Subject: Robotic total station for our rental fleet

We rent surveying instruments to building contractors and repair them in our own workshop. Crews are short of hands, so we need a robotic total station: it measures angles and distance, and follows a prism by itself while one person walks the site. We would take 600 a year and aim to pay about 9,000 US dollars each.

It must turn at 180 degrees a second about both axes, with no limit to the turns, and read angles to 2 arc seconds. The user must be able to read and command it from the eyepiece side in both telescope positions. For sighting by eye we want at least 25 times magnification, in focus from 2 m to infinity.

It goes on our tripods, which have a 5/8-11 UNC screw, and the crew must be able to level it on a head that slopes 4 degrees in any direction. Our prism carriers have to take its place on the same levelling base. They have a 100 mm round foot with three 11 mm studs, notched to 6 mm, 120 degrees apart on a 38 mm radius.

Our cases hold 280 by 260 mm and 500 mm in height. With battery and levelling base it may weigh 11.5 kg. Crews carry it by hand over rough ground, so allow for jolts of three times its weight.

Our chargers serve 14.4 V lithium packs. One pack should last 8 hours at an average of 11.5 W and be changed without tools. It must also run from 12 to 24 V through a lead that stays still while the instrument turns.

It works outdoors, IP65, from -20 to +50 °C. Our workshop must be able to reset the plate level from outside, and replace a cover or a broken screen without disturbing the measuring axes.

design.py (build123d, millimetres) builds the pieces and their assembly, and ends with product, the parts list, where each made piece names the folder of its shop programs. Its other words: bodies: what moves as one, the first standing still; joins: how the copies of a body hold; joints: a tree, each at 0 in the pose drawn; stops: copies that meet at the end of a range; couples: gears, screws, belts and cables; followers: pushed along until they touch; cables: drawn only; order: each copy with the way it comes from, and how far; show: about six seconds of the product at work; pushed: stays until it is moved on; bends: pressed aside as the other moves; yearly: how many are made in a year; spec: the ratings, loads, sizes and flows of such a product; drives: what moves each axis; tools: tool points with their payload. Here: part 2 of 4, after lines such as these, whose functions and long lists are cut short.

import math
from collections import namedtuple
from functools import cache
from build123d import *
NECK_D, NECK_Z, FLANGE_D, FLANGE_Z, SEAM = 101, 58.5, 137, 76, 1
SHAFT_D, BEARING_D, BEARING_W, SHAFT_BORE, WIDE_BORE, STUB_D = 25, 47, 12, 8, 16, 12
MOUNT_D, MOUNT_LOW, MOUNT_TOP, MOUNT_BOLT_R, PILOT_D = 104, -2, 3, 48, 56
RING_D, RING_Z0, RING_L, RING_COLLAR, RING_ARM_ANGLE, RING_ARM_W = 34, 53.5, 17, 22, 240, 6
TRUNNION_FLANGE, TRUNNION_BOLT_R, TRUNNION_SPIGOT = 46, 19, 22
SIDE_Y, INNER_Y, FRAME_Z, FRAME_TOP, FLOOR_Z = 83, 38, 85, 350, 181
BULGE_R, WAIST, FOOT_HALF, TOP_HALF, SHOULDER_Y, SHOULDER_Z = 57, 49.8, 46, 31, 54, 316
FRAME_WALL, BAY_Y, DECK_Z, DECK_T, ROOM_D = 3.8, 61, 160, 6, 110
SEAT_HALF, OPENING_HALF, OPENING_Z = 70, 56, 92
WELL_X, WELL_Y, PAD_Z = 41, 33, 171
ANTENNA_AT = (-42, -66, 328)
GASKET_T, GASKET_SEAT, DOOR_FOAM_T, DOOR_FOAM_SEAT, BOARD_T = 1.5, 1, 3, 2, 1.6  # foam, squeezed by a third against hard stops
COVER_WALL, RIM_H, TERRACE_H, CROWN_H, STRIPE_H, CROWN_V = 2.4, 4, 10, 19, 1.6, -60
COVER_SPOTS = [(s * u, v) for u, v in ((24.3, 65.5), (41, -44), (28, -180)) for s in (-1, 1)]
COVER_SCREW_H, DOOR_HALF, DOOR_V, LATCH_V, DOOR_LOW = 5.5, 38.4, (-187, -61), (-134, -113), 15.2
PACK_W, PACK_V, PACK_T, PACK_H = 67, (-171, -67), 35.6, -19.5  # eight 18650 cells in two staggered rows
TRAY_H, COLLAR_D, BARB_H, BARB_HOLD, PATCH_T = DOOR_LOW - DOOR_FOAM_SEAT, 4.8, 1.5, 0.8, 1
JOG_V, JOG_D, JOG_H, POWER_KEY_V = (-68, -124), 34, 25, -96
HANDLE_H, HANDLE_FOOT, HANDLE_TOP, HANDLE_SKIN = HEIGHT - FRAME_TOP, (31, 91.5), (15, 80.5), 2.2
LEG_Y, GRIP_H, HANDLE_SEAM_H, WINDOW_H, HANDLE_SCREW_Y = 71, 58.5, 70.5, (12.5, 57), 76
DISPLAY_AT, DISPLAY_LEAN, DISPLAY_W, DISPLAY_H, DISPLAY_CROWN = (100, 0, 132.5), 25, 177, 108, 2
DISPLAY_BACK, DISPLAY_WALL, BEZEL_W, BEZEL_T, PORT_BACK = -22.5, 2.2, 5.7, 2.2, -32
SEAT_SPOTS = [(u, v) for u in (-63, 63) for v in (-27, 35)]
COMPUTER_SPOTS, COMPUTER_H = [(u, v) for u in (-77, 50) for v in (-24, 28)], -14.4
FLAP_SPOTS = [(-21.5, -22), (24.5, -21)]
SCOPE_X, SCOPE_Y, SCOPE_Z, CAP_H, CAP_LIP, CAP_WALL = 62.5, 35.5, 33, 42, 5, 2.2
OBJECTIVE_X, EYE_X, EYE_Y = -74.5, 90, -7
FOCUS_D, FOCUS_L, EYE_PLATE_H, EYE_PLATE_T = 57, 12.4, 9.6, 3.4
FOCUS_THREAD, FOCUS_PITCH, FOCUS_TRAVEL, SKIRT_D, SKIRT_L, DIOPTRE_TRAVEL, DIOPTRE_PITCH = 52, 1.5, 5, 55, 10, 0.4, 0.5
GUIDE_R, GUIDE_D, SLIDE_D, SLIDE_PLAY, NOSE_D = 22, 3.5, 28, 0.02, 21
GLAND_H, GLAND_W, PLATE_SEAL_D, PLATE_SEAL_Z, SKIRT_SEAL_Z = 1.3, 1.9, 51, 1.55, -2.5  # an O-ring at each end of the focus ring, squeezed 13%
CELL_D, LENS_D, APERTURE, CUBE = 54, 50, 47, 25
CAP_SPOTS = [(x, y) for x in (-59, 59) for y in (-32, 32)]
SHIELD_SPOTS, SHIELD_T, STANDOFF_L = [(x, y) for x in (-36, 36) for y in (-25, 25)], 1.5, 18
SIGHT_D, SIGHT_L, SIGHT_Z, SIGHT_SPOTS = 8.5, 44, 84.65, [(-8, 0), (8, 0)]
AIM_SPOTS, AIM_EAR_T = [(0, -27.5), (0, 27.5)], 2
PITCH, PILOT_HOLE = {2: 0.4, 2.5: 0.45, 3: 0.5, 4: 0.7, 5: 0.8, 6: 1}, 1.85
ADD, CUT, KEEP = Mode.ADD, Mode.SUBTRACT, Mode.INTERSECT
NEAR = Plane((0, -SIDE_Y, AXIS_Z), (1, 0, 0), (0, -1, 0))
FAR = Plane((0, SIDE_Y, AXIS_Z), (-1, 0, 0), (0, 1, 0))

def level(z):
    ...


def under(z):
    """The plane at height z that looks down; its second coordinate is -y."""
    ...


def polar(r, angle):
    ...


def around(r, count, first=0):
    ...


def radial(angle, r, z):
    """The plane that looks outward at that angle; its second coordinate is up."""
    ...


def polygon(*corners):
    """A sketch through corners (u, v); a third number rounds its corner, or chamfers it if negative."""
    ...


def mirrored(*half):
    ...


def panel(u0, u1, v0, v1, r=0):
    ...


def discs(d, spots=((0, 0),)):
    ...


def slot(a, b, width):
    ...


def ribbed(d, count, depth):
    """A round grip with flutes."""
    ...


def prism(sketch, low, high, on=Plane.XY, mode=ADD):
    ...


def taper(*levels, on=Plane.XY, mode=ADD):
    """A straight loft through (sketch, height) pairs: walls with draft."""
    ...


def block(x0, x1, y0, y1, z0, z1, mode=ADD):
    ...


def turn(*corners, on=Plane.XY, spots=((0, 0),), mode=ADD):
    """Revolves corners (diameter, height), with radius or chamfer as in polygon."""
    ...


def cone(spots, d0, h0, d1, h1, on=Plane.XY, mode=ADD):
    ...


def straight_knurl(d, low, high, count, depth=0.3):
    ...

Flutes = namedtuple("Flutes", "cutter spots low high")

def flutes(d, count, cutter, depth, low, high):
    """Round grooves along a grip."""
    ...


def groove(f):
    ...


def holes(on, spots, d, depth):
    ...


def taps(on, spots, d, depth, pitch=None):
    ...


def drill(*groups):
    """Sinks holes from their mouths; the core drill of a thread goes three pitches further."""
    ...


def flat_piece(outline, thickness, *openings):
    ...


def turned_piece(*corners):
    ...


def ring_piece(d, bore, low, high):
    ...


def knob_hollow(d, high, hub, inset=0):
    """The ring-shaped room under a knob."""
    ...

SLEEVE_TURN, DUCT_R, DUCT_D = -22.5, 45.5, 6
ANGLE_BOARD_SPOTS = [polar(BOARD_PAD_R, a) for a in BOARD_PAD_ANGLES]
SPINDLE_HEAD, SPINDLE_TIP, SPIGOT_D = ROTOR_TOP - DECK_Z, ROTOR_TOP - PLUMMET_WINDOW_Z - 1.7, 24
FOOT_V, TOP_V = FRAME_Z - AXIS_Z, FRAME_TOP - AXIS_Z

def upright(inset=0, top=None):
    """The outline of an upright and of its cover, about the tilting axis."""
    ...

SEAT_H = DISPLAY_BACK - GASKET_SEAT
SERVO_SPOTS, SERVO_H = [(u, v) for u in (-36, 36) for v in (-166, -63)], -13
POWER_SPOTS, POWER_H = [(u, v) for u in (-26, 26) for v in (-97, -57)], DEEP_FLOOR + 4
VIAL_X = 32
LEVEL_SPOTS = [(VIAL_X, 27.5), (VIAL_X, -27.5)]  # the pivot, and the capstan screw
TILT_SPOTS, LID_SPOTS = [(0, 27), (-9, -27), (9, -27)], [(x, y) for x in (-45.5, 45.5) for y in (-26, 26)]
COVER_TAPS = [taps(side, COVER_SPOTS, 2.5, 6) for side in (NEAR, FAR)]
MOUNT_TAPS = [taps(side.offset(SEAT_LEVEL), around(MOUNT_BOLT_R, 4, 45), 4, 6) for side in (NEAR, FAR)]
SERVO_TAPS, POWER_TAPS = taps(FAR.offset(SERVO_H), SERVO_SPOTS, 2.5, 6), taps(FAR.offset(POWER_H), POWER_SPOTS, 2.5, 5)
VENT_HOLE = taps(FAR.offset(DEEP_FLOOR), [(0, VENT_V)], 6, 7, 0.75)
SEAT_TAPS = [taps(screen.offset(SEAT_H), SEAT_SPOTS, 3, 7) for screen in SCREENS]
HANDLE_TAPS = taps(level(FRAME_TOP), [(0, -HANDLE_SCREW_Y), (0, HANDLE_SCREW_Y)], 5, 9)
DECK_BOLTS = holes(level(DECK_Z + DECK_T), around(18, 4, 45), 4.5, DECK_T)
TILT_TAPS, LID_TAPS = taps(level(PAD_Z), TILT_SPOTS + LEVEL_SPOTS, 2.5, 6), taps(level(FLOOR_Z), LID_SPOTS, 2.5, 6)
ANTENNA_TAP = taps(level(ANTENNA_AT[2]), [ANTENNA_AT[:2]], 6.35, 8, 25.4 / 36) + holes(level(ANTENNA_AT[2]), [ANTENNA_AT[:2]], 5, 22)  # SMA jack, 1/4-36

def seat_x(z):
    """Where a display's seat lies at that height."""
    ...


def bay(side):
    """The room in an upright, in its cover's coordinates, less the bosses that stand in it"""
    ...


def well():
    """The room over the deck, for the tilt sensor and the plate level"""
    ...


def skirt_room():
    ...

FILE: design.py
@cache
def frame_casting():
    top = DECK_Z + DECK_T
    with BuildPart() as p:
        prism(upright(), -2 * SIDE_Y, 0, NEAR)
        prism(mirrored((INNER_Y, FLOOR_Z), (INNER_Y, SHOULDER_Z, 30), (SHOULDER_Y, FRAME_TOP), (SHOULDER_Y, FRAME_TOP + 5)), -60, 60, Plane.YZ, CUT)
        fillet([e for e in p.edges() if FLOOR_Z + 1 < e.center().Z < FRAME_TOP - 1 and abs(e.center().Y) < SHOULDER_Y and e.bounding_box().size.Z > 0.5], 2.5)
        prism(mirrored((seat_x(FRAME_Z + 1), FRAME_Z + 1, 1.5), (seat_x(top), top, 1)), -SEAT_HALF, SEAT_HALF, Plane.XZ)
        fillet([e for e in p.edges() if abs(abs(e.center().Y) - SEAT_HALF) < 0.01 and abs(e.center().X) < WAIST + 0.1 and e.bounding_box().size.Z > 50], 6)
        turn((0, FLANGE_Z + SEAM), (FLANGE_D, FLANGE_Z + SEAM), (FLANGE_D, FRAME_Z - 3, 3), (FLANGE_D - 4, FRAME_Z + 2), (0, FRAME_Z + 2))
        block(WAIST - 1, WAIST + 1, -76, -54, 182, 190.5, CUT)  # serial number field
        prism(slot(ANTENNA_AT[:2], (-20, ANTENNA_AT[1]), 12), ANTENNA_AT[2] - 20, ANTENNA_AT[2])
        prism(panel(-OPENING_HALF, OPENING_HALF, OPENING_Z, DECK_Z, 4), -100, 100, Plane.YZ, CUT)
        for s in (-1, 1):
            prism(panel(-SEAT_HALF + 4, SEAT_HALF - 4, 106, 147, 4), *sorted((s * (WAIST + 1), s * 100)), Plane.YZ, CUT)
        add([NEAR * bay("near"), FAR * bay("far"), well(), skirt_room()], mode=CUT)
        prism(discs(PILOT_D), -2 * SIDE_Y, 0, NEAR, CUT)
    return p.part


def make_frame():
    with BuildPart() as p:
        add(frame_casting())
        prism(discs(SPIGOT_D), DECK_Z, DECK_Z + DECK_T, mode=CUT)
        drill(*COVER_TAPS, *MOUNT_TAPS, *SEAT_TAPS, SERVO_TAPS, POWER_TAPS, VENT_HOLE, HANDLE_TAPS, DECK_BOLTS, TILT_TAPS, LID_TAPS)
        drill(ANTENNA_TAP[:1])
        drill(ANTENNA_TAP[1:])
    return p.part


LID_T, LID_SPACER_D = 1.5, 4
CAPSTAN_D, CAPSTAN_L, CAPSTAN_THREAD, CAPSTAN_THREAD_L, CAPSTAN_HOLE, LEVEL_EAR_T = 5.3, 16, 2.5, 8, 7, 2
TOMMY_HOLES = [b for a in (0, 90) for b in holes(radial(a, CAPSTAN_D / 2, CAPSTAN_L - 2), [(0, 0)], 1.5, CAPSTAN_D)]


def lid_outline():
    return panel(-WAIST + 1.5, WAIST - 1.5, -INNER_Y + 0.7, INNER_Y - 0.7, 3)


def make_well_lid():
    return flat_piece(lid_outline(), LID_T, panel(VIAL_X - 5.2, VIAL_X + 5.2, -19.2, 19.2, 1), discs(2.9, LID_SPOTS), discs(CAPSTAN_HOLE, LEVEL_SPOTS[1:]))


def make_capstan_screw():
    """It comes up through a rubber bush in the lid, and a pin in its cross holes sets the plate level from outside"""
    with BuildPart() as p:
        turn(*shank(CAPSTAN_THREAD, CAPSTAN_THREAD_L), (CAPSTAN_D, 0, -0.2), (CAPSTAN_D, CAPSTAN_L, -0.5), (0, CAPSTAN_L))
        for b in TOMMY_HOLES:
            drill([b])
    return p.part


def make_well_gasket():
    notches = [slot((x, y), (x + math.copysign(6, x), y), LID_SPACER_D + 0.4) for x, y in LID_SPOTS]
    return flat_piece(lid_outline(), GASKET_T, panel(-WELL_X + 1.5, WELL_X - 1.5, -WELL_Y, WELL_Y, 4), *notches)


# ---------------------------------------------------------------- side covers and battery door
def lens(top, middle, foot, high, low, r=0):
    """A long field between two arcs; top, middle and foot are its half widths."""
    with BuildSketch() as s:
        with BuildLine():
            side = ThreePointArc((foot, low), (middle, -110), (top, high))
            other = ThreePointArc((-foot, low), (-middle, -110), (-top, high))
            Line(side @ 0, other @ 0)
            Line(side @ 1, other @ 1)
        make_face()
        if r:
            fillet(s.vertices().group_by(Axis.Y)[0], r)
    return s.sketch


def crown(lift):
    with BuildSketch() as s:
        with BuildLine():
            head = TangentArc((CROWN_V, CROWN_H + lift), (TOP_V + 5, CROWN_H - 12 + lift), tangent=(1, 0))
            tail = TangentArc((CROWN_V, CROWN_H + lift), (FOOT_V - 5, CROWN_H - 0.8 + lift), tangent=(-1, 0))
            Polyline(head @ 1, (TOP_V + 5, -5), (FOOT_V - 5, -5), tail @ 1)
        make_face()
    return s.sketch


@cache
def roof(inset=0):
    """The crowned outer face, with its raised stripe."""
    with BuildPart() as p:
        taper(*[(lens(w, w + 13.5, w + 9.5, TOP_V + 3, FOOT_V - 3), h) for w, h in ((18 - inset, 2), (15 - inset, CROWN_H + 4))])
        prism(crown(STRIPE_H - inset), -60, 60, Plane.YZ, KEEP)
        prism(crown(-inset), -70, 70, Plane.YZ)
    return p.part


@cache
def cover_skin(inset=0):
    """Rim, terrace and field of a side cover; with an inset, the room inside."""
    i, low = inset, -1 if inset else 0
    with BuildPart() as p:
        if inset:
            taper((upright(i + 0.5, i), low), (upright(i + 2.8, i + 0.3), TERRACE_H - i))
        else:
            taper((upright(0), 0), (upright(0.15), RIM_H))
            taper((upright(0.9, 0.3), RIM_H), (upright(3.1, 0.45), TERRACE_H))
        taper((lens(27.2 - i, 45 - i, 42.4 - i, TOP_V - 0.6 - i, FOOT_V + 3.3 + i, 4.4 - i), TERRACE_H - i - 0.5),
              (lens(24.6 - i, 42.4 - i, 40.6 - i, TOP_V - 1 - i, FOOT_V + 3.8 + i, 3.4 - i), CROWN_H + 3))
        add(roof(inset), mode=KEEP)
    return p.part


def cover_gasket_outline(grow=0):
    return upright(1.2 - grow)


@cache
def cover_shell():
    with BuildPart() as bosses:
        for u, v in COVER_SPOTS:
            cone([(u, v)], COLLAR_D, 0, COLLAR_D + 0.1, GASKET_SEAT)
            cone([(u, v)], 8, GASKET_SEAT, 9.6, COVER_SCREW_H - 1)
            cone([(u, v)], 9.6, COVER_SCREW_H - 1, 10.2, CROWN_H + 3)
        cone(COVER_SPOTS[2:4], 11.6, TERRACE_H - 2, 13.6, CROWN_H + 3)
    with BuildPart() as room:
        add(cover_skin(COVER_WALL))
        prism(cover_gasket_outline(0.2), -1, GASKET_SEAT)
        add(bosses.part, mode=CUT)
    with BuildPart() as p:
        add(cover_skin())
        add(room.part, mode=CUT)
    return p.part


def cover_screw_holes():
    turn((0, 0), (2.9, 0), (3.1, COVER_SCREW_H), (5.6, COVER_SCREW_H), (6.2, CROWN_H + 4), (0, CROWN_H + 4), spots=COVER_SPOTS, mode=CUT)
    for u, v in COVER_SPOTS[2:4]:  # scallops in the field's shoulder
        cone([(u, v)], 8.4, TERRACE_H + 0.2, 10, CROWN_H + 4, mode=CUT)


def height_mark():
    """The dimple and its two pointers show the height of the tilting axis."""
    face = CROWN_H + STRIPE_H - 2.4
    cone([(0, 0)], 1.5, face - 0.5, 6.5, face + 1, mode=CUT)
    for s in (-1, 1):
        prism(polygon((s * 3.5, -1.1), (s * 18, -0.3), (s * 18, 0.3), (s * 3.5, 1.1)), face - 0.4, face + 1, mode=CUT)


def door_outline(inset=0):
    return panel(-DOOR_HALF + inset, DOOR_HALF - inset, DOOR_V[0] + inset, DOOR_V[1] - inset, max(3.2 - inset, 0.8))


PACK_KEY_U, PACK_KEY_W, PACK_KEY_L = 15, 2.4, 3  # a rib off the middle lets the battery in one way only


def pack_outline(grow=0, keyed=True):
    with BuildSketch() as s:
        add(panel(-PACK_W / 2 - grow, PACK_W / 2 + grow, PACK_V[0] - grow, PACK_V[1] + grow, 3 + grow))
        if keyed:
            half = PACK_KEY_W / 2 + 0.6 - grow
            add(panel(PACK_KEY_U - half, PACK_KEY_U + half, PACK_V[0] - 5, PACK_V[0] + PACK_KEY_L - grow), mode=CUT)
    return s.sketch


def both_sides(u0, u1, v0, v1):
    return [panel(u0, u1, v0, v1), panel(-u1, -u0, v0, v1)]


LATCH_U, HINGE_T, TAB_H, PAD_LOW = DOOR_HALF + 1.9, 1.2, 18.7, 7.5  # LATCH_U: inner face of a latch's arm
LEDGE_U = LATCH_U + 2
POCKET_U, POCKET_W, POCKET_L, POCKET_H, POCKET_WALL = LATCH_U + 1, 4.2, 15.8, BARB_H - 3.5, 1.2  # each barb lies in a sealed pocket
RIB_U, RIB_T, RIB_H, MOUTH_U = PACK_W / 2 + 0.3, 1.3, 4, DOOR_HALF - 3.1  # the door's ribs reach down beside the battery
FOAM_LOW = PACK_V[0] - 2
TUB_WALL, CONTACT_V, CONTACT_H, CONTACT_T = 2, -84, PACK_H - 6.5, 1.5
CONTACT_SPOTS = [(-14, CONTACT_V), (14, CONTACT_V)]


def pocket_outline(grow=0):
    return panel(-POCKET_W / 2 - grow, POCKET_W / 2 + grow, -POCKET_L / 2 - grow, POCKET_L / 2 + grow)


POCKETS = [Pos(s * POCKET_U, sum(LATCH_V) / 2) for s in (-1, 1)]


def contact_outline(grow=0):
    return panel(-10 - grow, 10 + grow, CONTACT_V - 6 - grow, CONTACT_V + 6 + grow, 1 + grow)


def tub(inset=0):
    """The outside of the closed battery well"""
    wall = TUB_WALL - inset
    with BuildPart() as p:
        taper((pack_outline(0.3 + wall, False), PACK_H - wall), (panel(-MOUTH_U - wall + 0.3, MOUTH_U + wall - 0.3, PACK_V[0] - 0.8 - wall, PACK_V[1] + 0.8 + wall, 3.8 + wall), TRAY_H - 1))
    return p.part


def make_battery_cover():
    with BuildPart() as tray:
        taper((door_outline(-2.4), TRAY_H - COVER_WALL), (door_outline(-2.7), CROWN_H + 3))
        for a, b in zip(both_sides(DOOR_HALF - 2, 45, LATCH_V[0] - 2.4, LATCH_V[1] + 2.4), both_sides(DOOR_HALF - 2.2, 45.2, LATCH_V[0] - 2.6, LATCH_V[1] + 2.6)):
            taper((a, TERRACE_H - COVER_WALL - 0.1), (b, CROWN_H + 3))
        add(cover_skin(COVER_WALL / 2), mode=KEEP)
        add(tub())
        taper((contact_outline(1.7), CONTACT_H), (contact_outline(1.8), PACK_H - 1))
        cone(CONTACT_SPOTS, 5, CONTACT_H, 5.3, PACK_H - 1)
        for place, s in zip(POCKETS, (1, -1)):
            taper(*[(place * Pos(s * 1.2, 0) * panel(-POCKET_W / 2 - 1.2 - w, POCKET_W / 2 + 1.2 + w, -POCKET_L / 2 - w, POCKET_L / 2 + w), h)
                    for w, h in ((POCKET_WALL, POCKET_H), (POCKET_WALL + 0.15, TERRACE_H - COVER_WALL))])
            taper((place * pocket_outline(0.1), POCKET_H), (place * pocket_outline(), BARB_H + 0.05), mode=CUT)
    with BuildPart() as p:
        add([cover_shell(), tray.part])
        taper((door_outline(-0.2), TRAY_H), (door_outline(-0.4), CROWN_H + 3), mode=CUT)
        taper((pack_outline(0.3), PACK_H), (pack_outline(0.8), TRAY_H), mode=CUT)
        taper(*[(panel(-MOUTH_U + d, MOUTH_U - d, PACK_V[0] + 4 + d, PACK_V[1] - 4 - d, 0.6), h) for d, h in ((0.2, RIB_H - 1), (0, TRAY_H))], mode=CUT)
        taper((contact_outline(0.3), CONTACT_H), (contact_outline(0.15), PACK_H), mode=CUT)
        prism(discs(PILOT_HOLE, CONTACT_SPOTS), CONTACT_H, PACK_H - 1.2, mode=CUT)
        for a, b in zip(both_sides(DOOR_HALF + 0.1, 60, LATCH_V[0], LATCH_V[1]), both_sides(DOOR_HALF - 0.15, 60, LATCH_V[0] - 0.3, LATCH_V[1] + 0.3)):
            taper((a, TERRACE_H + 0.05), (b, CROWN_H + 3), mode=CUT)
        for a, b in zip(*[both_sides(LATCH_U - 1.2 + d, LEDGE_U - d, LATCH_V[0] + 2.9 + d, LATCH_V[1] - 2.9 - d) for d in (0, -0.15)]):
            taper((a, BARB_H), (b, TERRACE_H + 0.1), mode=CUT)
        cover_screw_holes()
        height_mark()
    return p.part


JOG_SPOTS = [(0, v) for v in JOG_V]
JOG_SEAT = CROWN_H + STRIPE_H - 1


def make_knob_cover():
    """With seats for the two jog encoders and the power key"""
    spots = [*JOG_SPOTS, (0, POWER_KEY_V)]
    with BuildPart() as p:
        add(cover_shell())
        cone(spots, 17, JOG_SEAT - 2.4, 19, JOG_SEAT - 0.5)
        cone(spots, 14, JOG_SEAT, 16, JOG_SEAT + 2, mode=CUT)
        prism(discs(7.2, spots), 10, CROWN_H + 3, mode=CUT)
        cover_screw_holes()
        height_mark()
    return p.part


def make_cover_gasket():
    with BuildSketch() as opening:
        add(upright(4.4))
        add(discs(COLLAR_D + 6.8, COVER_SPOTS), mode=CUT)
        for u, v in COVER_SPOTS[2:]:
            add(slot((u, v), (u, v - 12) if abs(u) < 30 else (u + math.copysign(8, u), v), COLLAR_D + 6.7), mode=CUT)
    notches = [slot((u, v), (u, v + 8), COLLAR_D + 0.4) for u, v in COVER_SPOTS[:2]]
    return flat_piece(cover_gasket_outline(), GASKET_T, opening.sketch.faces().sort_by(SortBy.AREA)[-1], discs(COLLAR_D + 0.4, COVER_SPOTS[2:]), *notches)


def door_room(grow=0):
    with BuildPart() as p:
        taper((door_outline(2 - grow), DOOR_LOW - 1), (door_outline(2.2 - grow), CROWN_H + 3))
        add(roof(COVER_WALL - grow), mode=KEEP)
    return p.part


def barb_windows():
    with BuildPart() as p:
        for a, b in zip(*[both_sides(LEDGE_U - 0.15 - d, LEDGE_U + BARB_HOLD + 0.2 + d, LATCH_V[0] + 4.3 - d, LATCH_V[1] - 4.3 + d) for d in (0, 0.3)]):
            taper((a, BARB_H), (b, BARB_H + 20))
    return p.part


def latch_pair(corners, low, high):
    """A section (u, h) of the latches, from v = low to high."""
    with BuildPart() as p:
        for s in (-1, 1):
            prism(polygon(*[(s * u, h) for u, h in corners]), -high, -low, Plane.XZ)
    return p.part


WEB_H, WEB_T, LATCH_TEETH = TERRACE_H + 1.1, 1.6, 6
PAD_RIBS = [c for k in range(5) for c in ((48.3 + 0.4 * k, 16.5 - 1.7 * k), (48.65 + 0.4 * k, 16.3 - 1.7 * k))]


def make_battery_door():
    """Pad and arm of a latch are one stiff rocker on a thin hinge: about 25 N on the ribs swings the barb in. Two deep ribs keep the door flat on its gasket."""
    low, high, u, tip = LATCH_V[0] + 0.3, LATCH_V[1] - 0.3, LATCH_U, LEDGE_U + BARB_HOLD
    arm = [(u, TAB_H - HINGE_T), (u + 1.6, TAB_H - HINGE_T), (LEDGE_U - 0.15, BARB_H), (tip, BARB_H), (tip, BARB_H - 0.6), (u + 1.5, BARB_H - 3), (u + 0.3, BARB_H - 3)]
    rocker = [(DOOR_HALF - 1, TAB_H - HINGE_T), (DOOR_HALF - 1, TAB_H), (45, TAB_H), (45.2, 16.7), (48.1, 16.7), *PAD_RIBS, (50.3, PAD_LOW), (48.5, PAD_LOW), (47.6, WEB_H),
              (u + 0.1, WEB_H), (u, TAB_H - HINGE_T)]
    with BuildPart() as arms:
        add(latch_pair(arm, low, high))
        taper(*[(panel(-50, 50, low + end, high - end), h) for end, h in ((4.3, BARB_H - 4), (4, TAB_H))], mode=KEEP)
    with BuildPart() as p:
        add(roof())
        taper((door_outline(), DOOR_LOW), (door_outline(0.25), CROWN_H + 4), mode=KEEP)
        add(door_room(), mode=CUT)
        add(latch_pair(rocker, low, high))
        for k in range(LATCH_TEETH):
            v = low + (k + 0.5) * (high - low) / LATCH_TEETH
            add(latch_pair([(44.9, 16.6), (44.9, 18.3), (46.1, 16.6)], v - 0.5, v + 0.5))
        add(latch_pair([(u + 1.8, WEB_H), (47.6, WEB_H), (46.8, 15), (u + 1.9, 15.4)], low + WEB_T, high - WEB_T), mode=CUT)
        for s in (-1, 1):
            taper(*[(panel(*sorted((s * (RIB_U + d), s * (RIB_U + RIB_T - d))), PACK_V[0] + end, PACK_V[1] - end), h) for d, end, h in ((0.14, 20, RIB_H), (0, 2, 17.5))])
        taper(*[(panel(1 - DOOR_HALF, DOOR_HALF - 1, FOAM_LOW - 2.3 - d, FOAM_LOW - 0.8 + d), h) for d, h in ((0, DOOR_LOW), (0.05, 18.1))])  # it bears on the gasket's lower run
        add(arms.part)
        add(barb_windows(), mode=CUT)
    return p.part


def make_door_gasket():
    """A narrow ring of soft foam, which asks about 30 N of the two latches."""
    outer, inner = (panel(-MOUTH_U - w, MOUTH_U + w, FOAM_LOW - w, DOOR_V[1] - 3.1 + w, 0.5 + w) for w in (3.1, 0))
    return flat_piece(outer, DOOR_FOAM_T, inner)


def make_latch_seal():
    return flat_piece(pocket_outline(POCKET_WALL), PATCH_T)


JOG_GRIP, JOG_CORE = (12, 19.5), 5.6
JOG_BORE = holes(under(JOG_GRIP[0]), [(0, 0)], 5.9, 8.5)


def jog_moulding():
    with BuildPart() as p:
        taper((ribbed(JOG_D, 32, 0.9), 0), (ribbed(JOG_D - 1.2, 32, 0.9), JOG_H))
        turn((JOG_D + 2, JOG_H - 4), (JOG_D + 2, JOG_H + 1), (JOG_D - 7, JOG_H + 1), mode=CUT)
        add(knob_hollow(JOG_D - 6.5, JOG_H - 2.5, 10.5), mode=CUT)
        prism(discs(12), 0, JOG_GRIP[0], mode=CUT)
        cone([(0, 0)], JOG_CORE, JOG_GRIP[0], JOG_CORE - 0.3, JOG_H - 2.2, mode=CUT)
    return p.part


def make_jog_knob():
    """It is pressed onto a knurled 6 mm shaft"""
    with BuildPart() as p:
        add(jog_moulding())
        drill(JOG_BORE)
        cone([(0, 0)], JOG_BORE[0].d, JOG_GRIP[0] + JOG_BORE[0].depth, 2, JOG_GRIP[0] + JOG_BORE[0].depth + 1.17, mode=CUT)
    return p.part

# ---------------------------------------------------------------- handle
@cache
def handle_skin(inset=0):
    (x0, y0), (x1, y1) = ((x - inset, y - inset) for x, y in (HANDLE_FOOT, HANDLE_TOP))
    with BuildPart() as p:
        prism(mirrored((x0, 0), (x1, HANDLE_H - inset)), -100, 100, Plane.XZ)
        prism(mirrored((y0, 0), (y1, HANDLE_H - inset)), -50, 50, Plane.YZ, KEEP)
        fillet([e for e in p.edges() if e.center().Z > 1], 5 - inset)
    return p.part


def handle_seam(grow=0):
    """Within this outline the inner shell comes to the surface."""
    return mirrored((SIDE_Y + grow, -1), (SIDE_Y - 7.5 + grow, HANDLE_SEAM_H + grow, 3 + grow))


def handle_window(grow=0):
    return mirrored((14.5 + grow, WINDOW_H[0] - grow, 3 + grow), (6 + grow, WINDOW_H[1] + grow, 4 + grow))


def handle_opening():
    with BuildSketch() as belly:
        with BuildLine():
            arc = ThreePointArc((-21, GRIP_H + 9), (0, GRIP_H), (21, GRIP_H + 9))
            Polyline(arc @ 1, (40, GRIP_H + 9), (40, -1), (-40, -1), (-40, GRIP_H + 9), arc @ 0)
        make_face()
    with BuildPart() as p:
        prism(mirrored((SHOULDER_Y, -1), (SHOULDER_Y, 1.5), (SHOULDER_Y + 5, 9, 3), (LEG_Y + 1, 10, 5), (LEG_Y - 2.5, GRIP_H + 8, 5)), -39, 39, Plane.YZ)
        prism(belly.sketch, -90, 90, Plane.XZ, KEEP)
        for s in (-1, 1):  # the legs' inner edges are bevelled for the hand
            for t in (-1, 1):
                taper(*[(polygon((s * (x - w), t * (y - 1)), (s * (x + 2), t * (y - 1)), (s * (x + 2), t * (y + w + 1))), h)
                        for x, y, w, h in ((28.5, LEG_Y + 0.8, 4, 13), (18.5, LEG_Y - 2.2, 4, GRIP_H + 3))])
    return p.part


HANDLE_BOLTS = holes(level(WINDOW_H[0]), [(0, -HANDLE_SCREW_Y), (0, HANDLE_SCREW_Y)], 5.5, WINDOW_H[0])
HANDLE_POCKET = (-10, 10, -74, 74, 4)


@cache
def handle_casting():
    with BuildPart() as p:
        add(handle_skin())
        prism(handle_seam(), -50, 50, Plane.YZ, KEEP)
        add(handle_skin(HANDLE_SKIN + 0.1))
        add(handle_opening(), mode=CUT)
        prism(handle_window(), -100, 100, Plane.XZ, CUT)
        prism(panel(*HANDLE_POCKET), GRIP_H + 6, HANDLE_H, mode=CUT)
    return p.part


def make_handle():
    with BuildPart() as p:
        add(handle_casting())
        drill(HANDLE_BOLTS)
    return p.part


def shell_windows():
    rooms = []
    for s in (1, -1):
        with BuildPart() as p:
            taper((handle_window(), s * 75), (handle_window(1.6), s * 95), on=Plane.XZ)
        rooms.append(p.part)
    return rooms


def make_handle_shell():
    with BuildPart() as p:
        add(handle_skin())
        for s in (-1, 1):  # the covers' stripe ends here
            taper(*[(panel(-w, w, *sorted((s * (y - 3), s * y)), 1), h) for w, y, h in ((15.5, HANDLE_FOOT[1] + 1.5, 0), (13.5, HANDLE_FOOT[1] - 0.2, 9))])
        add(handle_skin(HANDLE_SKIN), mode=CUT)
        prism(handle_seam(0.2), -50, 50, Plane.YZ, CUT)
        add(shell_windows(), mode=CUT)
        block(-40, 40, -100, 100, -1, 0.3, CUT)
    return p.part


def make_handle_screw():
    with BuildPart() as p:
        turn((0, -WINDOW_H[0] - 7.5), (5, -WINDOW_H[0] - 7.5, -0.5), (5, -WINDOW_H[0] + 1), (3.9, -WINDOW_H[0] + 1), (3.9, -WINDOW_H[0] + 3), (5, -WINDOW_H[0] + 3), (5, 0), (13, 0, -0.4), (13, 11.5, -1), (0, 11.5))
        straight_knurl(13, 0, 11.5, 36)
    return p.part


# ---------------------------------------------------------------- displays
def display_outline(inset=0):
    u, v = DISPLAY_W / 2 - inset, DISPLAY_H / 2 - inset
    with BuildSketch() as s:
        with BuildLine():
            for side in (-1, 1):
                ThreePointArc((-u, side * v), (0, side * (v + DISPLAY_CROWN)), (u, side * v))
                Line((side * u, -v), (side * u, v))
        make_face()
        fillet(s.vertices(), max(5.5 - inset, 1))
    return s.sketch


PORT_SIDE = Plane((-DISPLAY_W / 2, 0, 0), (0, -1, 0), (-1, 0, 0))  # its coordinates are -v and the height
FLAP_SEAT, USB_Y, FLAP_PILOT_L = -2, (-10, 7), 8
PORT_POCKET, PORT_WALL = 2, 1.1  # each port lies in a pocket that takes the flap's plug, or a cable's; the wall behind is thin, so that this goes fully home
PORT_INSIDE = -DISPLAY_W / 2 - FLAP_SEAT + PORT_POCKET + PORT_WALL
PORT_EDGE, FLAP_SPAN = PORT_INSIDE + 0.4, (-19.5, 15)
GLASS_T, TAPE_T, LEDGE_T, LEDGE_W = 1.1, 1, 1.6, 10.5  # the glass lies on foam tape on the bezel's ledge, and that on ribs of the housing
LEDGE_TOP = -GLASS_T - TAPE_T
LEDGE_LOW = LEDGE_TOP - LEDGE_T
# Ribs: the direction in which each runs out to the wall, where it begins, and its place along the wall
LEDGE_RIBS = [*[(a, 45.5, u) for a in (90, 270) for u in range(-75, 76, 30)], *[(0, 79, v) for v in (-28, 0, 28)], *[(180, 83.6, v) for v in (-26, 0, 26)]]


@cache
def display_skin(inset=0):
    """The tub, with the swelling for its ports on the left."""
    i, edge = inset, -DISPLAY_W / 2 + inset
    with BuildPart() as p:
        taper((display_outline(i), 1 if inset else 0), (display_outline(i + 0.4), -17 + i / 3), (display_outline(6.5 + i / 2), DISPLAY_BACK + i))
        left = edge + 0.5 + i * 0.7
        taper((panel(left, -SEAT_HALF - 0.7 - i, -43 + i, 45 - i, 1), -16), (panel(left + 0.3, -SEAT_HALF - 1.2 - i, -24 + i / 2, 27.5 - i / 2, 1), PORT_BACK + i))
    return p.part


def port_recess(grow=0):
    """Its rim is open at the back, where a finger lifts the flap."""
    with BuildSketch() as s:
        add(panel(-27.5 - grow, 25.5 + grow, PORT_BACK + 1.3 - grow, -12.5 + grow, 2.5))
        add(panel(FLAP_SPAN[0] - 0.4 - grow, FLAP_SPAN[1] + 0.4 + grow, PORT_BACK - 2, -20))
    return s.sketch


def port_pockets(grow=0):
    """Room for the bodies of a USB-C plug, 12.35 x 6.5, and a micro USB plug"""
    middle = COMPUTER_H - BOARD_T - 1.6
    return [panel(v - w / 2 - grow, v + w / 2 + grow, middle - 3.5 - grow, middle + 3.5 + grow, 2 + grow) for v, w in zip(USB_Y, (13, 12))]


def port_slots():
    """For USB-C and micro USB"""
    face = COMPUTER_H - BOARD_T
    return [panel(v - w / 2, v + w / 2, face - 4.2, face + 0.6, 1) for v, w in zip(USB_Y, (10, 9))]


CABLE_WINDOW = panel(-45, 45, -14, 22, 4)


def make_display_housing():
    floor = DISPLAY_BACK + DISPLAY_WALL
    with BuildPart() as p:
        add(display_skin())
        with BuildPart(mode=CUT):
            add(display_skin(DISPLAY_WALL))
            taper((panel(-DISPLAY_W / 2, PORT_INSIDE - 0.1, -29, 31), -10.5), (panel(-DISPLAY_W / 2, PORT_INSIDE + 0.2, -29.4, 31.4), PORT_BACK), mode=CUT)
            for a, start, place in LEDGE_RIBS:
                taper(*[(Rot(0, 0, a) * panel(start - d, DISPLAY_W, place - 0.55 - d, place + 0.55 + d), h) for d, h in ((0, LEDGE_LOW), (0.18, DISPLAY_BACK))], mode=CUT)
            for v, h in FLAP_SPOTS:
                taper(*[(panel(-DISPLAY_W / 2, -DISPLAY_W / 2 + u, v - w, v + w), z) for u, w, z in ((9.6, 2.2, h + 2.6), (9.8, 2.4, PORT_BACK))], mode=CUT)
            cone(COMPUTER_SPOTS, 6.2, PORT_BACK, 5, COMPUTER_H - BOARD_T, mode=CUT)
        taper((port_recess(), FLAP_SEAT), (port_recess(0.1), 1), on=PORT_SIDE, mode=CUT)
        for pocket, opening in zip(port_pockets(), port_slots()):
            prism(pocket, FLAP_SEAT - PORT_POCKET, 0, PORT_SIDE, CUT)
            prism(opening, -6, 0, PORT_SIDE, CUT)
        prism(discs(PILOT_HOLE, [(-v, h) for v, h in FLAP_SPOTS]), -FLAP_PILOT_L, 0, PORT_SIDE, CUT)
        prism(CABLE_WINDOW, DISPLAY_BACK, floor, mode=CUT)
        cone(SEAT_SPOTS, 5.9, SEAT_H, 6, DISPLAY_BACK)  # collars that stop the gasket's squeeze
        prism(discs(3.4, SEAT_SPOTS), SEAT_H, floor, mode=CUT)
        prism(discs(PILOT_HOLE, COMPUTER_SPOTS), DISPLAY_BACK + 1, COMPUTER_H, mode=CUT)
    return p.part


def make_bezel():
    with BuildPart() as p:
        taper((display_outline(), 0), (display_outline(0.05), 0.9), (display_outline(1.3), BEZEL_T))
        taper((display_outline(DISPLAY_WALL + 0.2), 0), (display_outline(DISPLAY_WALL + 0.35), LEDGE_LOW))
        taper((display_outline(BEZEL_W), LEDGE_TOP), (display_outline(BEZEL_W - 0.3), BEZEL_T), mode=CUT)
        taper((display_outline(LEDGE_W), LEDGE_TOP), (display_outline(LEDGE_W - 0.1), LEDGE_LOW), mode=CUT)
    return p.part


def make_screen_tape():
    """Closed-cell foam, sticky on both faces: it seals the glass, and shears as the bezel grows and shrinks"""
    return flat_piece(display_outline(BEZEL_W + 0.5), TAPE_T, display_outline(LEDGE_W - 0.3))


PLUG_BEAD = [(-0.1, 0), (-0.1, -0.3), (0.3, -0.8), (0.3, -1.1), (-0.4, -1.8)]  # how far a plug stands out beyond its pocket, at each depth


def make_port_flap():
    """The bead on each of its two plugs is squeezed in a port's pocket: it seals, and keeps the flap shut."""
    with BuildPart() as p:
        prism(panel(*FLAP_SPAN, PORT_BACK + 0.7, -15.5, 2.5), 0, 2.2)
        prism(panel(*FLAP_SPAN, -26, -13.2, 2.5), 0, 1.2)
        for k in range(len(USB_Y)):
            taper(*[(port_pockets(grow)[k], h) for grow, h in PLUG_BEAD])
        for v, h in FLAP_SPOTS:
            prism(slot((-v, h), (-v / 2, h), 6), 0, 1.2)
        prism(discs(2.2, [(-v, h) for v, h in FLAP_SPOTS]), 0, 3, mode=CUT)
    return p.part


def make_display_gasket():
    opening = mirrored((OPENING_HALF, -34, 3), (OPENING_HALF, -20), (SEAT_HALF - 4, -20, 3), (SEAT_HALF - 4, 27, 3), (OPENING_HALF, 27), (OPENING_HALF, 41, 3))
    return flat_piece(panel(-SEAT_HALF + 0.3, SEAT_HALF - 0.3, -37.5, 46, 3), GASKET_T, opening, discs(6.4, SEAT_SPOTS))


# ---------------------------------------------------------------- telescope, about the crossing of its axes
REAR = Plane((SCOPE_X, 0, 0), (0, 1, 0), (1, 0, 0))
FLANKS = [Plane((0, s * SCOPE_Y, 0), (-s, 0, 0), (0, s, 0)) for s in (-1, 1)]
DECKS = [level(SCOPE_Z), under(-SCOPE_Z)]
CELL_SEAT, SLIDE_BORE_L = 11, 37
TRUNNION_TAPS = [taps(flank, around(TRUNNION_BOLT_R, 6), 3, 7) for flank in FLANKS]
CAP_TAPS = [taps(deck, CAP_SPOTS, 2, 5) for deck in DECKS]
SHIELD_TAPS = [taps(deck, SHIELD_SPOTS, 2.5, 6) for deck in DECKS]
CELL_TAPS = [taps(deck, [(-SCOPE_X + 6.5, 0)], 3, 7) for deck in DECKS]
GUIDE_SPOTS = around(GUIDE_R, 3)
GUIDE_TAPS = taps(REAR.offset(-SKIRT_L), GUIDE_SPOTS, 2, 5.5)
SPIGOT_SEATS = [holes(flank, [(0, 0)], TRUNNION_SPIGOT, 3.5) for flank in FLANKS]
WIRE_WAY = holes(FLANKS[1], [(0, 0)], 10, 12)
BREATHER = holes(FLANKS[0], [(0, 0)], 4, 12)  # the telescope breathes through the hollow trunnion, and so through the frame's vent
AIM_TAPS = [taps(deck, AIM_SPOTS, 2, 5) for deck in DECKS]
PLUNGER_X, PLUNGER_Z, RELIEF_CUTTER, RELIEF_DROP = 44.5, 23.5, 16, 7.4  # a sprung ball presses the focusing slide onto the two edges of a relief in its bore
PLUNGER_TAP = taps(level(PLUNGER_Z), [(PLUNGER_X, 0)], 4, 11.2)
CUBE_RELIEF = 0.8


@cache
def scope_pockets():
    """The room above, below and beside the tube"""
    with BuildPart() as p:
        prism(panel(-SCOPE_X + 11, SCOPE_X - SKIRT_L - 3, -SCOPE_Y + 5, SCOPE_Y - 5, 4), -SCOPE_Z, SCOPE_Z)
        for s in (-1, 1):
            prism(panel(-25, 25, *sorted((s * (SCOPE_Y - 10.5), s * 45)), 3), -SCOPE_Z, SCOPE_Z, mode=CUT)
        for x, y in SHIELD_SPOTS:
            prism(slot((x, y), (x, math.copysign(SCOPE_Y, y)), 7), -SCOPE_Z, SCOPE_Z, mode=CUT)
        turn((0, -SCOPE_X), (56, -SCOPE_X), (56, -50), (34, -12), (35, 12), (35, SCOPE_X), (0, SCOPE_X), on=Plane.YZ, mode=CUT)
        prism(panel(-17, 17, -18, 18, 3), -18, 18, mode=CUT)
        prism(slot((PLUNGER_X, 0), (SCOPE_X, 0), 8), 0, PLUNGER_Z, mode=CUT)
        for ends in ((GUIDE_SPOTS[0], (SCOPE_Y, 0)), GUIDE_SPOTS[1:]):  # ribs for the guides' screws
            prism(slot(*ends, 6), -SKIRT_L - 8.5, 0, REAR, CUT)
    return p.part


@cache
def light_cone():
    with BuildPart() as p:
        turn((0, -SCOPE_X), (APERTURE, -SCOPE_X), (APERTURE, -50), (CUBE - 1, -CUBE / 2), (0, -CUBE / 2), on=Plane.YZ)
    return p.part


def rear_core():
    """The cored way for the focusing slide, with stock for boring."""
    with BuildPart() as p:
        turn((0, CUBE / 2 - SCOPE_X), (NOSE_D + 1.5, CUBE / 2 - SCOPE_X), (NOSE_D + 1.5, 0.6 - SKIRT_L), (SKIRT_D - 1.6, 0.6 - SKIRT_L), (SKIRT_D - 1.6, 0), (0, 0), on=REAR)
    return p.part


def cube_pocket():
    """The dichroic cube is glued against a milled floor and a milled rib"""
    side = CUBE / 2 + CUBE_RELIEF
    with BuildPart() as p:
        prism(panel(-side, side, -side, side, 1), -side, SCOPE_Z)
        block(-7, 7, -side, side, -side, -CUBE / 2, CUT)
        prism(discs(22), -side, -CUBE / 2, mode=CUT)
        block(-7, 7, CUBE / 2, side, -side, 18, CUT)
    return p.part


@cache
def scope_casting():
    with BuildPart() as p:
        prism(panel(-SCOPE_X, SCOPE_X, -SCOPE_Y, SCOPE_Y, 2.5), -SCOPE_Z, SCOPE_Z)
        add([scope_pockets(), light_cone()], mode=CUT)
        add(cube_pocket(), mode=CUT)
        prism(discs(14), -SCOPE_Z, 0, mode=CUT)
        add(rear_core(), mode=CUT)
    return p.part


def make_telescope_body():
    with BuildPart() as p:
        add(scope_casting())
        prism(discs(CELL_D), -SCOPE_X, -SCOPE_X + CELL_SEAT, Plane.YZ, CUT)
        prism(discs(SKIRT_D + 0.1), -SKIRT_L, 0, REAR, CUT)
        prism(discs(SKIRT_D + 2 * GLAND_H), SKIRT_SEAL_Z - GLAND_W / 2, SKIRT_SEAL_Z + GLAND_W / 2, REAR, CUT)
        prism(discs(SLIDE_D), -SLIDE_BORE_L, 0, REAR, CUT)
        prism(discs(RELIEF_CUTTER, [(0, -RELIEF_DROP)]), -SLIDE_BORE_L, 0, REAR, CUT)
        drill(*TRUNNION_TAPS, *CAP_TAPS, *SHIELD_TAPS, *CELL_TAPS, *AIM_TAPS, GUIDE_TAPS, PLUNGER_TAP, *SPIGOT_SEATS)
        drill(WIRE_WAY, BREATHER)
    return p.part


CAP_X, SIGHT_SCREW_H = SCOPE_X - 2, CAP_H - 1.9
WINDOW_SEAT, CAP_WINDOW = -1.45, Plane((-SCOPE_X + 2, 0, 14), (0, -1, 0), (-1, 0, 0))


@cache
def cap_skin(inset=0):
    i = inset
    with BuildPart() as p:
        prism(mirrored((CAP_X - i, -1 if i else 0), (CAP_X - 2.5 - i, CAP_H - i, 13 - i)), -40, 40, Plane.XZ)
        prism(mirrored((SCOPE_Y - 1 - i, -2), (SCOPE_Y - 2 - i, CAP_H + 1)), -70, 70, Plane.YZ, KEEP)
        fillet([e for e in p.edges() if e.center().Z > 1 and abs(e.center().Y) > 20], 3 - i)
        for x, y in CAP_SPOTS:  # scallops for the screws
            taper(*[(Pos(x + math.copysign(7, x), y + math.copysign(7, y)) * panel(-w, w, -w, w, 3 + i), h) for w, h in ((10 + i, -2), (10.8 + i, CAP_H + 1))], mode=CUT)
    return p.part


def cap_gasket_outline(grow=0):
    """It passes inside the screws."""
    x, y = SCOPE_X - 1.1 + grow, SCOPE_Y - 1.1 + grow
    return mirrored((x, -y, -7), (x, y, -7))


def cap_window(grow=0):
    return panel(-20 - grow, 20 + grow, -6 - grow, 6 + grow, 3 + grow)


def make_lower_cap():
    with BuildPart() as p:
        taper((panel(-SCOPE_X, SCOPE_X, -SCOPE_Y, SCOPE_Y, 2.5), 0), (panel(-SCOPE_X + 0.1, SCOPE_X - 0.1, -SCOPE_Y + 0.1, SCOPE_Y - 0.1, 2.4), CAP_LIP))
        add(cap_skin())
        add(cap_skin(CAP_WALL), mode=CUT)
        prism(cap_gasket_outline(0.1), 0, GASKET_SEAT, mode=CUT)
        cone(CAP_SPOTS, 2.3, 0, 2.5, CAP_LIP, mode=CUT)
        prism(cap_window(), -5, 1, CAP_WINDOW, CUT)  # for camera, guide light and search fan
        prism(cap_window(2), WINDOW_SEAT, 1, CAP_WINDOW, CUT)
    return p.part


def make_upper_cap():
    with BuildPart() as p:
        add(make_lower_cap())
        prism(discs(2.4, SIGHT_SPOTS), CAP_H - 3, CAP_H, mode=CUT)
        prism(discs(4.6, SIGHT_SPOTS), CAP_H - 3, SIGHT_SCREW_H, mode=CUT)
    return p.part


def make_cap_gasket():
    x, y = SCOPE_X - 4.4, SCOPE_Y - 4.4
    return flat_piece(cap_gasket_outline(), GASKET_T, mirrored((x, -y, -5), (x, y, -5)))


SIGHT_FLAT, SIGHT_BORE, SIGHT_MOUTH = SIGHT_D / 2 - 0.6, 3, SIGHT_L - 8.5
SIGHT_FOOT_H = SIGHT_Z - SCOPE_Z - CAP_H - SIGHT_FLAT
SIGHT_TAPS = taps(Plane((SIGHT_FLAT, 0, SIGHT_L / 2), (0, 0, 1), (1, 0, 0)), SIGHT_SPOTS, 2, 3)


def make_sight_tube():
    with BuildPart() as p:
        turn((SIGHT_BORE, 0), (SIGHT_D, 0, -0.3), (SIGHT_D, SIGHT_L, -0.3), (6.5, SIGHT_L), (6.5, SIGHT_MOUTH), (SIGHT_BORE, SIGHT_MOUTH))
        block(SIGHT_FLAT, SIGHT_D, -5, 5, SIGHT_L / 2 - 13, SIGHT_L / 2 + 13, CUT)
        drill(SIGHT_TAPS)
    return p.part


def make_sight_foot():
    return flat_piece(slot((-9.5, 0), (9.5, 0), 6), SIGHT_FOOT_H, discs(2.4, SIGHT_SPOTS))


CELL_L, LENS_Z, LENS_T, CELL_THREAD = -OBJECTIVE_X - SCOPE_X, -7, 11, 54


def make_objective_cell():
    """It stands on the body's front face and looks along z"""
    return turned_piece((APERTURE, 0.5 - CELL_SEAT), (CELL_D - 0.03, 0.5 - CELL_SEAT, -0.5), (CELL_D - 0.03, 0), (60, 0), (60, CELL_L, -1), (CELL_THREAD + 1, CELL_L),
                        (CELL_THREAD + 1, CELL_L - 2), (CELL_THREAD, CELL_L - 2), (CELL_THREAD, LENS_Z + LENS_T), (LENS_D + 0.05, LENS_Z + LENS_T), (LENS_D + 0.05, LENS_Z), (APERTURE, LENS_Z))


def make_lens_ring():
    with BuildPart() as p:
        turn((APERTURE, 0), (LENS_D - 0.2, 0), (LENS_D - 0.2, 1.5), (CELL_THREAD, 1.5), (CELL_THREAD, 5), (LENS_D, 5), (LENS_D, 6), (APERTURE, 6))
        block(-30, 30, -0.75, 0.75, 5, 6, CUT)
    return p.part


FOCUS_FLUTES, FOCUS_MOUTH = flutes(FOCUS_D, 90, 2.5, 0.35, 0, FOCUS_L), 54


def make_focus_ring():
    """Its greased skirt runs in the body; one O-ring bears on the skirt, and one in the mouth"""
    with BuildPart() as p:
        turn((FOCUS_THREAD, -SKIRT_L), (SKIRT_D, -SKIRT_L, -0.5), (SKIRT_D, 0), (FOCUS_D, 0, -0.4), (FOCUS_D, FOCUS_L - 3), (FOCUS_D - 1, FOCUS_L), (FOCUS_MOUTH, FOCUS_L, -0.35),
             (FOCUS_MOUTH, EYE_PLATE_H - 0.2), (FOCUS_THREAD, EYE_PLATE_H - 0.2))
        groove(FOCUS_FLUTES)
    return p.part


SLIDE_RIM, SLIDE_L, NOSE_L, FOCUS_LENS_D = (FOCUS_TRAVEL - SKIRT_L, EYE_PLATE_H - FOCUS_TRAVEL), 31, 44.2, 18
SLIDE_GUIDES = holes(level(0), GUIDE_SPOTS, GUIDE_D + 0.1, -SLIDE_RIM[0])
SLIDE_VENTS = holes(level(0), around(19, 3, 60), 4, -SLIDE_RIM[0])


def make_focus_slide():
    """The ring's thread moves it along three guides; air passes its flange by three vents, so it doesn't pump"""
    low, high = SLIDE_RIM
    with BuildPart() as p:
        turn((FOCUS_LENS_D - 2, -NOSE_L), (NOSE_D, -NOSE_L, -0.3), (NOSE_D, -SLIDE_L), (SLIDE_D - SLIDE_PLAY, -SLIDE_L, -0.5), (SLIDE_D - SLIDE_PLAY, low), (FOCUS_THREAD, low), (FOCUS_THREAD, high),
             (FOCUS_THREAD - 3.8, high), (FOCUS_THREAD - 3.8, 0), (24, 0), (24, 3 - SLIDE_L), (FOCUS_LENS_D + 0.05, 3 - SLIDE_L), (FOCUS_LENS_D + 0.05, 1 - NOSE_L), (FOCUS_LENS_D - 2, 1 - NOSE_L))
        drill(SLIDE_GUIDES, SLIDE_VENTS)
    return p.part


def make_focus_guide():
    return ring_piece(GUIDE_D, 2.1, 0, EYE_PLATE_H + SKIRT_L)


EYE_PLATE_D, GUARD_H, GUARD_R = FOCUS_MOUTH - 0.1, 12, 24
PLATE_GLAND = FOCUS_MOUTH - 2 * GLAND_H, PLATE_SEAL_Z - GLAND_W / 2, PLATE_SEAL_Z + GLAND_W / 2
EYE_PLATE_BOLTS = holes(level(EYE_PLATE_T), GUIDE_SPOTS, 2.2, EYE_PLATE_T) + holes(level(EYE_PLATE_T), GUIDE_SPOTS, 4.2, 2)
EYE_PLATE_TAP = taps(level(EYE_PLATE_T), [(EYE_Y, 0)], 16, EYE_PLATE_T + 1, 0.75)


def guards():
    return [slot((-5, v), (5, v), 3.2) for v in (-GUARD_R, GUARD_R)]


def make_eyepiece_plate():
    with BuildPart() as p:
        prism(discs(EYE_PLATE_D), 0, EYE_PLATE_T)
        for guard in guards():
            prism(guard, EYE_PLATE_T, EYE_PLATE_T + GUARD_H)
        fillet(p.edges().group_by(Axis.Z)[-1], 1)
        add(ring_piece(FOCUS_D, *PLATE_GLAND), mode=CUT)
        drill(EYE_PLATE_BOLTS, EYE_PLATE_TAP)
    return p.part


EYE_PLATE_X = SCOPE_X + EYE_PLATE_H + EYE_PLATE_T


RETICLE_CELL_D, RETICLE_CELL_L, RETICLE_SHOULDER, RETICLE_BORE, RETICLE_SEAT = 11.8, 5.5, 2.8, 12.6, -2.3
DIOPTRE_THREAD, DIOPTRE_RUN, STOP_Z, STOP_D = 17, (5, 7.2), 8.6, 14.2
STOP_GROOVE = STOP_Z - 1 - DIOPTRE_TRAVEL, STOP_Z + 1 + DIOPTRE_TRAVEL
NOSE_END = STOP_GROOVE[1] + 0.8
RETICLE_TAPS = [b for a in range(45, 360, 90) for b in taps(radial(a, 14, 2), [(0, 0)], 2, 8.7)]


def make_reticle_tube():
    """Four screws under the cap set the reticle's cell; the eyepiece's set screw runs in the groove, which stops it both ways"""
    low, high = STOP_GROOVE
    with BuildPart() as p:
        turn((8, -3.2), (16, -3.2), (16, -1.2), (14.8, -1.2), (14.8, 0), (28, 0), (28, 4), (16, 4), (16, DIOPTRE_RUN[0]), (DIOPTRE_THREAD, DIOPTRE_RUN[0]), (DIOPTRE_THREAD, low),
             (STOP_D, low), (STOP_D, high), (STOP_D + 2, high), (STOP_D + 2, NOSE_END), (RETICLE_BORE, NOSE_END), (RETICLE_BORE, RETICLE_SEAT), (8, RETICLE_SEAT))
        drill(RETICLE_TAPS)
    return p.part


def make_reticle_cell():
    """It can be turned, and moved 0.4 or 6 arc minutes each way; the screws bear on its thick end"""
    return turned_piece((10.05, 0), (RETICLE_CELL_D, 0), (RETICLE_CELL_D, RETICLE_CELL_L), (8, RETICLE_CELL_L), (8, RETICLE_SHOULDER), (10.05, RETICLE_SHOULDER))


RETICLE_FLUTES, RETICLE_NOTCHES = flutes(35, 72, 1.5, 0.25, 2.5, 6), Flutes(2.5, around(10.5, 4), 5.5, 6)


def make_reticle_cap():
    with BuildPart() as p:
        turn((28, 0), (35, 0, -0.3), (35, 6, -0.6), (21, 6), (21, 5), (27.5, 5), (27.5, 4.1), (28, 4.1))
        groove(RETICLE_FLUTES)
        groove(RETICLE_NOTCHES)
    return p.part


EYEPIECE_Z = 4.2 + DIOPTRE_TRAVEL
EYEPIECE_L = EYE_X - EYE_PLATE_X - EYEPIECE_Z
EYEPIECE_FLUTES = flutes(20.5, 40, 1.5, 0.3, 0, EYEPIECE_L - 2.5)
EYEPIECE_THREAD_L, EYEPIECE_ROOM, EYE_HOLE = 3.6, NOSE_END - 4, 7
STOP_SCREW_TAP = taps(radial(130, 10.25, STOP_Z - EYEPIECE_Z), [(0, 0)], 2, 3)


def make_eyepiece():
    with BuildPart() as p:
        turn((DIOPTRE_THREAD, 0), (20.5, 0), (20.5, EYEPIECE_L, -0.8), (EYE_HOLE, EYEPIECE_L), (EYE_HOLE, EYEPIECE_L - 1.2), (9.05, EYEPIECE_L - 1.2), (9.05, EYEPIECE_ROOM),
             (DIOPTRE_THREAD - DIOPTRE_PITCH, EYEPIECE_ROOM), (DIOPTRE_THREAD - DIOPTRE_PITCH, EYEPIECE_THREAD_L), (DIOPTRE_THREAD, EYEPIECE_THREAD_L))
        groove(EYEPIECE_FLUTES)
        drill(STOP_SCREW_TAP)
    return p.part


FRONT_SPOTS, WEIGHT_SPOTS, SHIELD_WAY = [(-46, -19), (-46, 19)], [(-26, -12), (-26, 12)], (26, 17)


def make_shield():
    with BuildSketch() as ways:
        add(discs(WIRE_WAY[0].d, [(SHIELD_WAY[0], s * SHIELD_WAY[1]) for s in (-1, 1)]))
        Circle(8)
    return flat_piece(mirrored((54, -30.5, -6.5), (54, 30.5, -6.5)), SHIELD_T, ways.sketch, discs(2.9, SHIELD_SPOTS), discs(2.4, AIM_SPOTS + FRONT_SPOTS + WEIGHT_SPOTS))


WEIGHT_W, WEIGHT_T, WEIGHT_L = 12, 15, 33  # it sets off the eye end
WEIGHT_TAPS = taps(under(0), WEIGHT_SPOTS, 2, 5)


def make_balance_weight():
    with BuildPart() as p:
        prism(Pos(WEIGHT_SPOTS[0][0], 0) * panel(-WEIGHT_W / 2, WEIGHT_W / 2, -WEIGHT_L / 2, WEIGHT_L / 2), 0, WEIGHT_T)
        drill(WEIGHT_TAPS)
    return p.part


# ---------------------------------------------------------------- boards
# Plugs: x, y, and the way that a side entry looks or the turn of a top entry.
HEAD_PLUG_TURN = -26.5  # each head's plug lies beside it, open to the outside
ANGLE_PLUGS = {name: (*polar(37.2, a), a) for name, a in (("bus", -SLEEVE_TURN), *[(k, 90 * k + HEAD_PLUG_TURN) for k in range(4)])}
POWER_PLUGS = {"battery": (12.5, -96.5, 0), "outside": (37, -93, 90), "base": (38.5, -76, 90), "tilt": (26.5, -68, 90), "plummet": (17, -57.5, 0), "circle": (6.5, -57.5, 0),
               "telescope": (-5.5, -57.5, 0), "key": (-16, -57.5, 0), "servo": (-37, -85, 90), "computer": (-10, -97.2, 0)}
SERVO_PLUGS = {"power": (-28, -80, 90), "elevation": (-6, -66, 0), "azimuth": (21, -66, 0), 1: (22, -104, 0), 2: (22, -148, 0)}
COMPUTER_PLUGS = {"power": (30, 2.5, 0), "link": (30, -14.5, 0), "feed": (17, -14.5, 180), "antenna": (-38, -4, 0), "screen": (34, 17.5, 0)}
OPTICS_PLUGS = {"bus": (35.5, -14, 0), "unit": (35.5, 0, 0), "front": (-35.5, 0, 180)}
MODULE_AT, MODULE_W = (-10, -2), 41


def make_angle_board():
    return flat_piece(discs(83), BOARD_T, discs(48), discs(2.2, ANGLE_BOARD_SPOTS))


def make_servo_board():
    return flat_piece(panel(-40, 40, -172, -58, 2), BOARD_T, discs(2.7, SERVO_SPOTS))


def make_power_board():
    return flat_piece(mirrored((42, -101, 2), (42, -69, 2), (30, -69, 2), (30, -53, 2)), BOARD_T, discs(2.7, POWER_SPOTS))


def make_computer_board():
    """Its parts face the back of the housing. The second screen has the same board without the module, so its ports are idle"""
    return flat_piece(panel(PORT_EDGE, 55, -33, 29, 2), BOARD_T, discs(2.4, [(u, -v) for u, v in COMPUTER_SPOTS]))


def make_optics_board():
    """The notches let a key reach the screws of the unit below, so that it is aimed while it runs."""
    return flat_piece(panel(-40, 40, -29, 29, 2), BOARD_T, discs(2.7, SHIELD_SPOTS), *[slot(spot, (spot[0], 2 * spot[1]), 6) for spot in AIM_SPOTS])


# ---------------------------------------------------------------- bought parts
def shank(d, length):
    return [(0, -length), (d, -length, -0.12 * d), (d, 0)]


@cache
def make_cap_screw(d, length):
    head, key = {2: (3.8, 1.5), 2.5: (4.5, 2), 3: (5.5, 2.5), 4: (7, 3)}[d]
    with BuildPart() as p:
        turn(*shank(d, length), (head, 0), (head, d, -d / 10), (0, d))
        prism(polygon(*around(key / math.sqrt(3), 6)), 0.45 * d, d, mode=CUT)
    return p.part


@cache
def make_pan_screw(d, length):
    head, high = {2: (4, 1.6), 2.2: (4, 1.6), 2.5: (5, 2.1), 3: (5.6, 2.4), 4: (7.6, 2.2)}[d]
    with BuildPart() as p:
        turn(*shank(d, length), (head, 0), (head, high, 0.55 * high), (0, high))
        for u, v in ((d / 2, d / 8), (d / 8, d / 2)):
            block(-u, u, -v, v, 0.45 * high, high, CUT)
    return p.part


@cache
def make_set_screw(d, length):
    with BuildPart() as p:
        turn(*shank(d, length), (0, 0))
        prism(polygon(*around(d / 3.5, 6)), -0.6 * d, 0, mode=CUT)
    return p.part


def make_rod(d, low, high):
    return turned_piece((0, low), (d, low, -0.3), (d, high, -0.3), (0, high))


def make_lens(d, thick, sag):
    with BuildPart() as p:
        with BuildSketch(Plane.XZ):
            with BuildLine():
                face = TangentArc((0, thick + sag), (min(d, APERTURE) / 2 - 0.5, thick), tangent=(1, 0))
                Polyline(face @ 1, (d / 2, thick), (d / 2, 0), (0, 0), face @ 0)
            make_face()
        revolve(axis=Axis.Z)
    return p.part


BALL_D, BALL_CIRCLE = 6.35, 36


def make_bearing_inner():
    with BuildPart() as p:
        turn((SHAFT_D, 0), (32, 0), (32, BEARING_W), (SHAFT_D, BEARING_W))
        with Locations((0, 0, BEARING_W / 2)):
            Torus(BALL_CIRCLE / 2, BALL_D / 2)
    return p.part


def make_bearing_outer():
    with BuildPart() as p:
        turn((39, 0), (BEARING_D, 0), (BEARING_D, BEARING_W), (39, BEARING_W))
        with Locations((0, 0, BEARING_W / 2)):
            Torus(BALL_CIRCLE / 2, BALL_D / 2 + 0.05, mode=CUT)
    return p.part


RING_SCREWS = [b for a in (120, 240) for b in taps(radial(a, RING_COLLAR / 2, RING_L + 2.2), [(0, 0)], 2.5, 5.3)]


def make_slip_ring():
    """It hangs on its rotor, and its arm lies loose in a notch. Shorter than stock rings, which the room under the motor wouldn't take."""
    with BuildPart() as p:
        turn((18.2, 0), (RING_D, 0), (RING_D, RING_L, -0.5), (18.2, RING_L))
        prism(Rot(0, 0, RING_ARM_ANGLE) * panel(RING_D / 2 - 2, 35, 0.1 - RING_ARM_W / 2, RING_ARM_W / 2 - 0.1), 0, 1.5)
    return p.part


def make_slip_rotor():
    """Its collar has two set screws, and a gap for the leads."""
    with BuildPart() as p:
        turn((STUB_D + 0.04, 0), (18, 0), (18, RING_L + 0.2), (RING_COLLAR, RING_L + 0.2), (RING_COLLAR, RING_L + 4.2), (STUB_D + 0.04, RING_L + 4.2))
        block(0, RING_COLLAR, -3.5, 3.5, RING_L - 3, RING_L + 5, CUT)
        drill(RING_SCREWS)
    return p.part
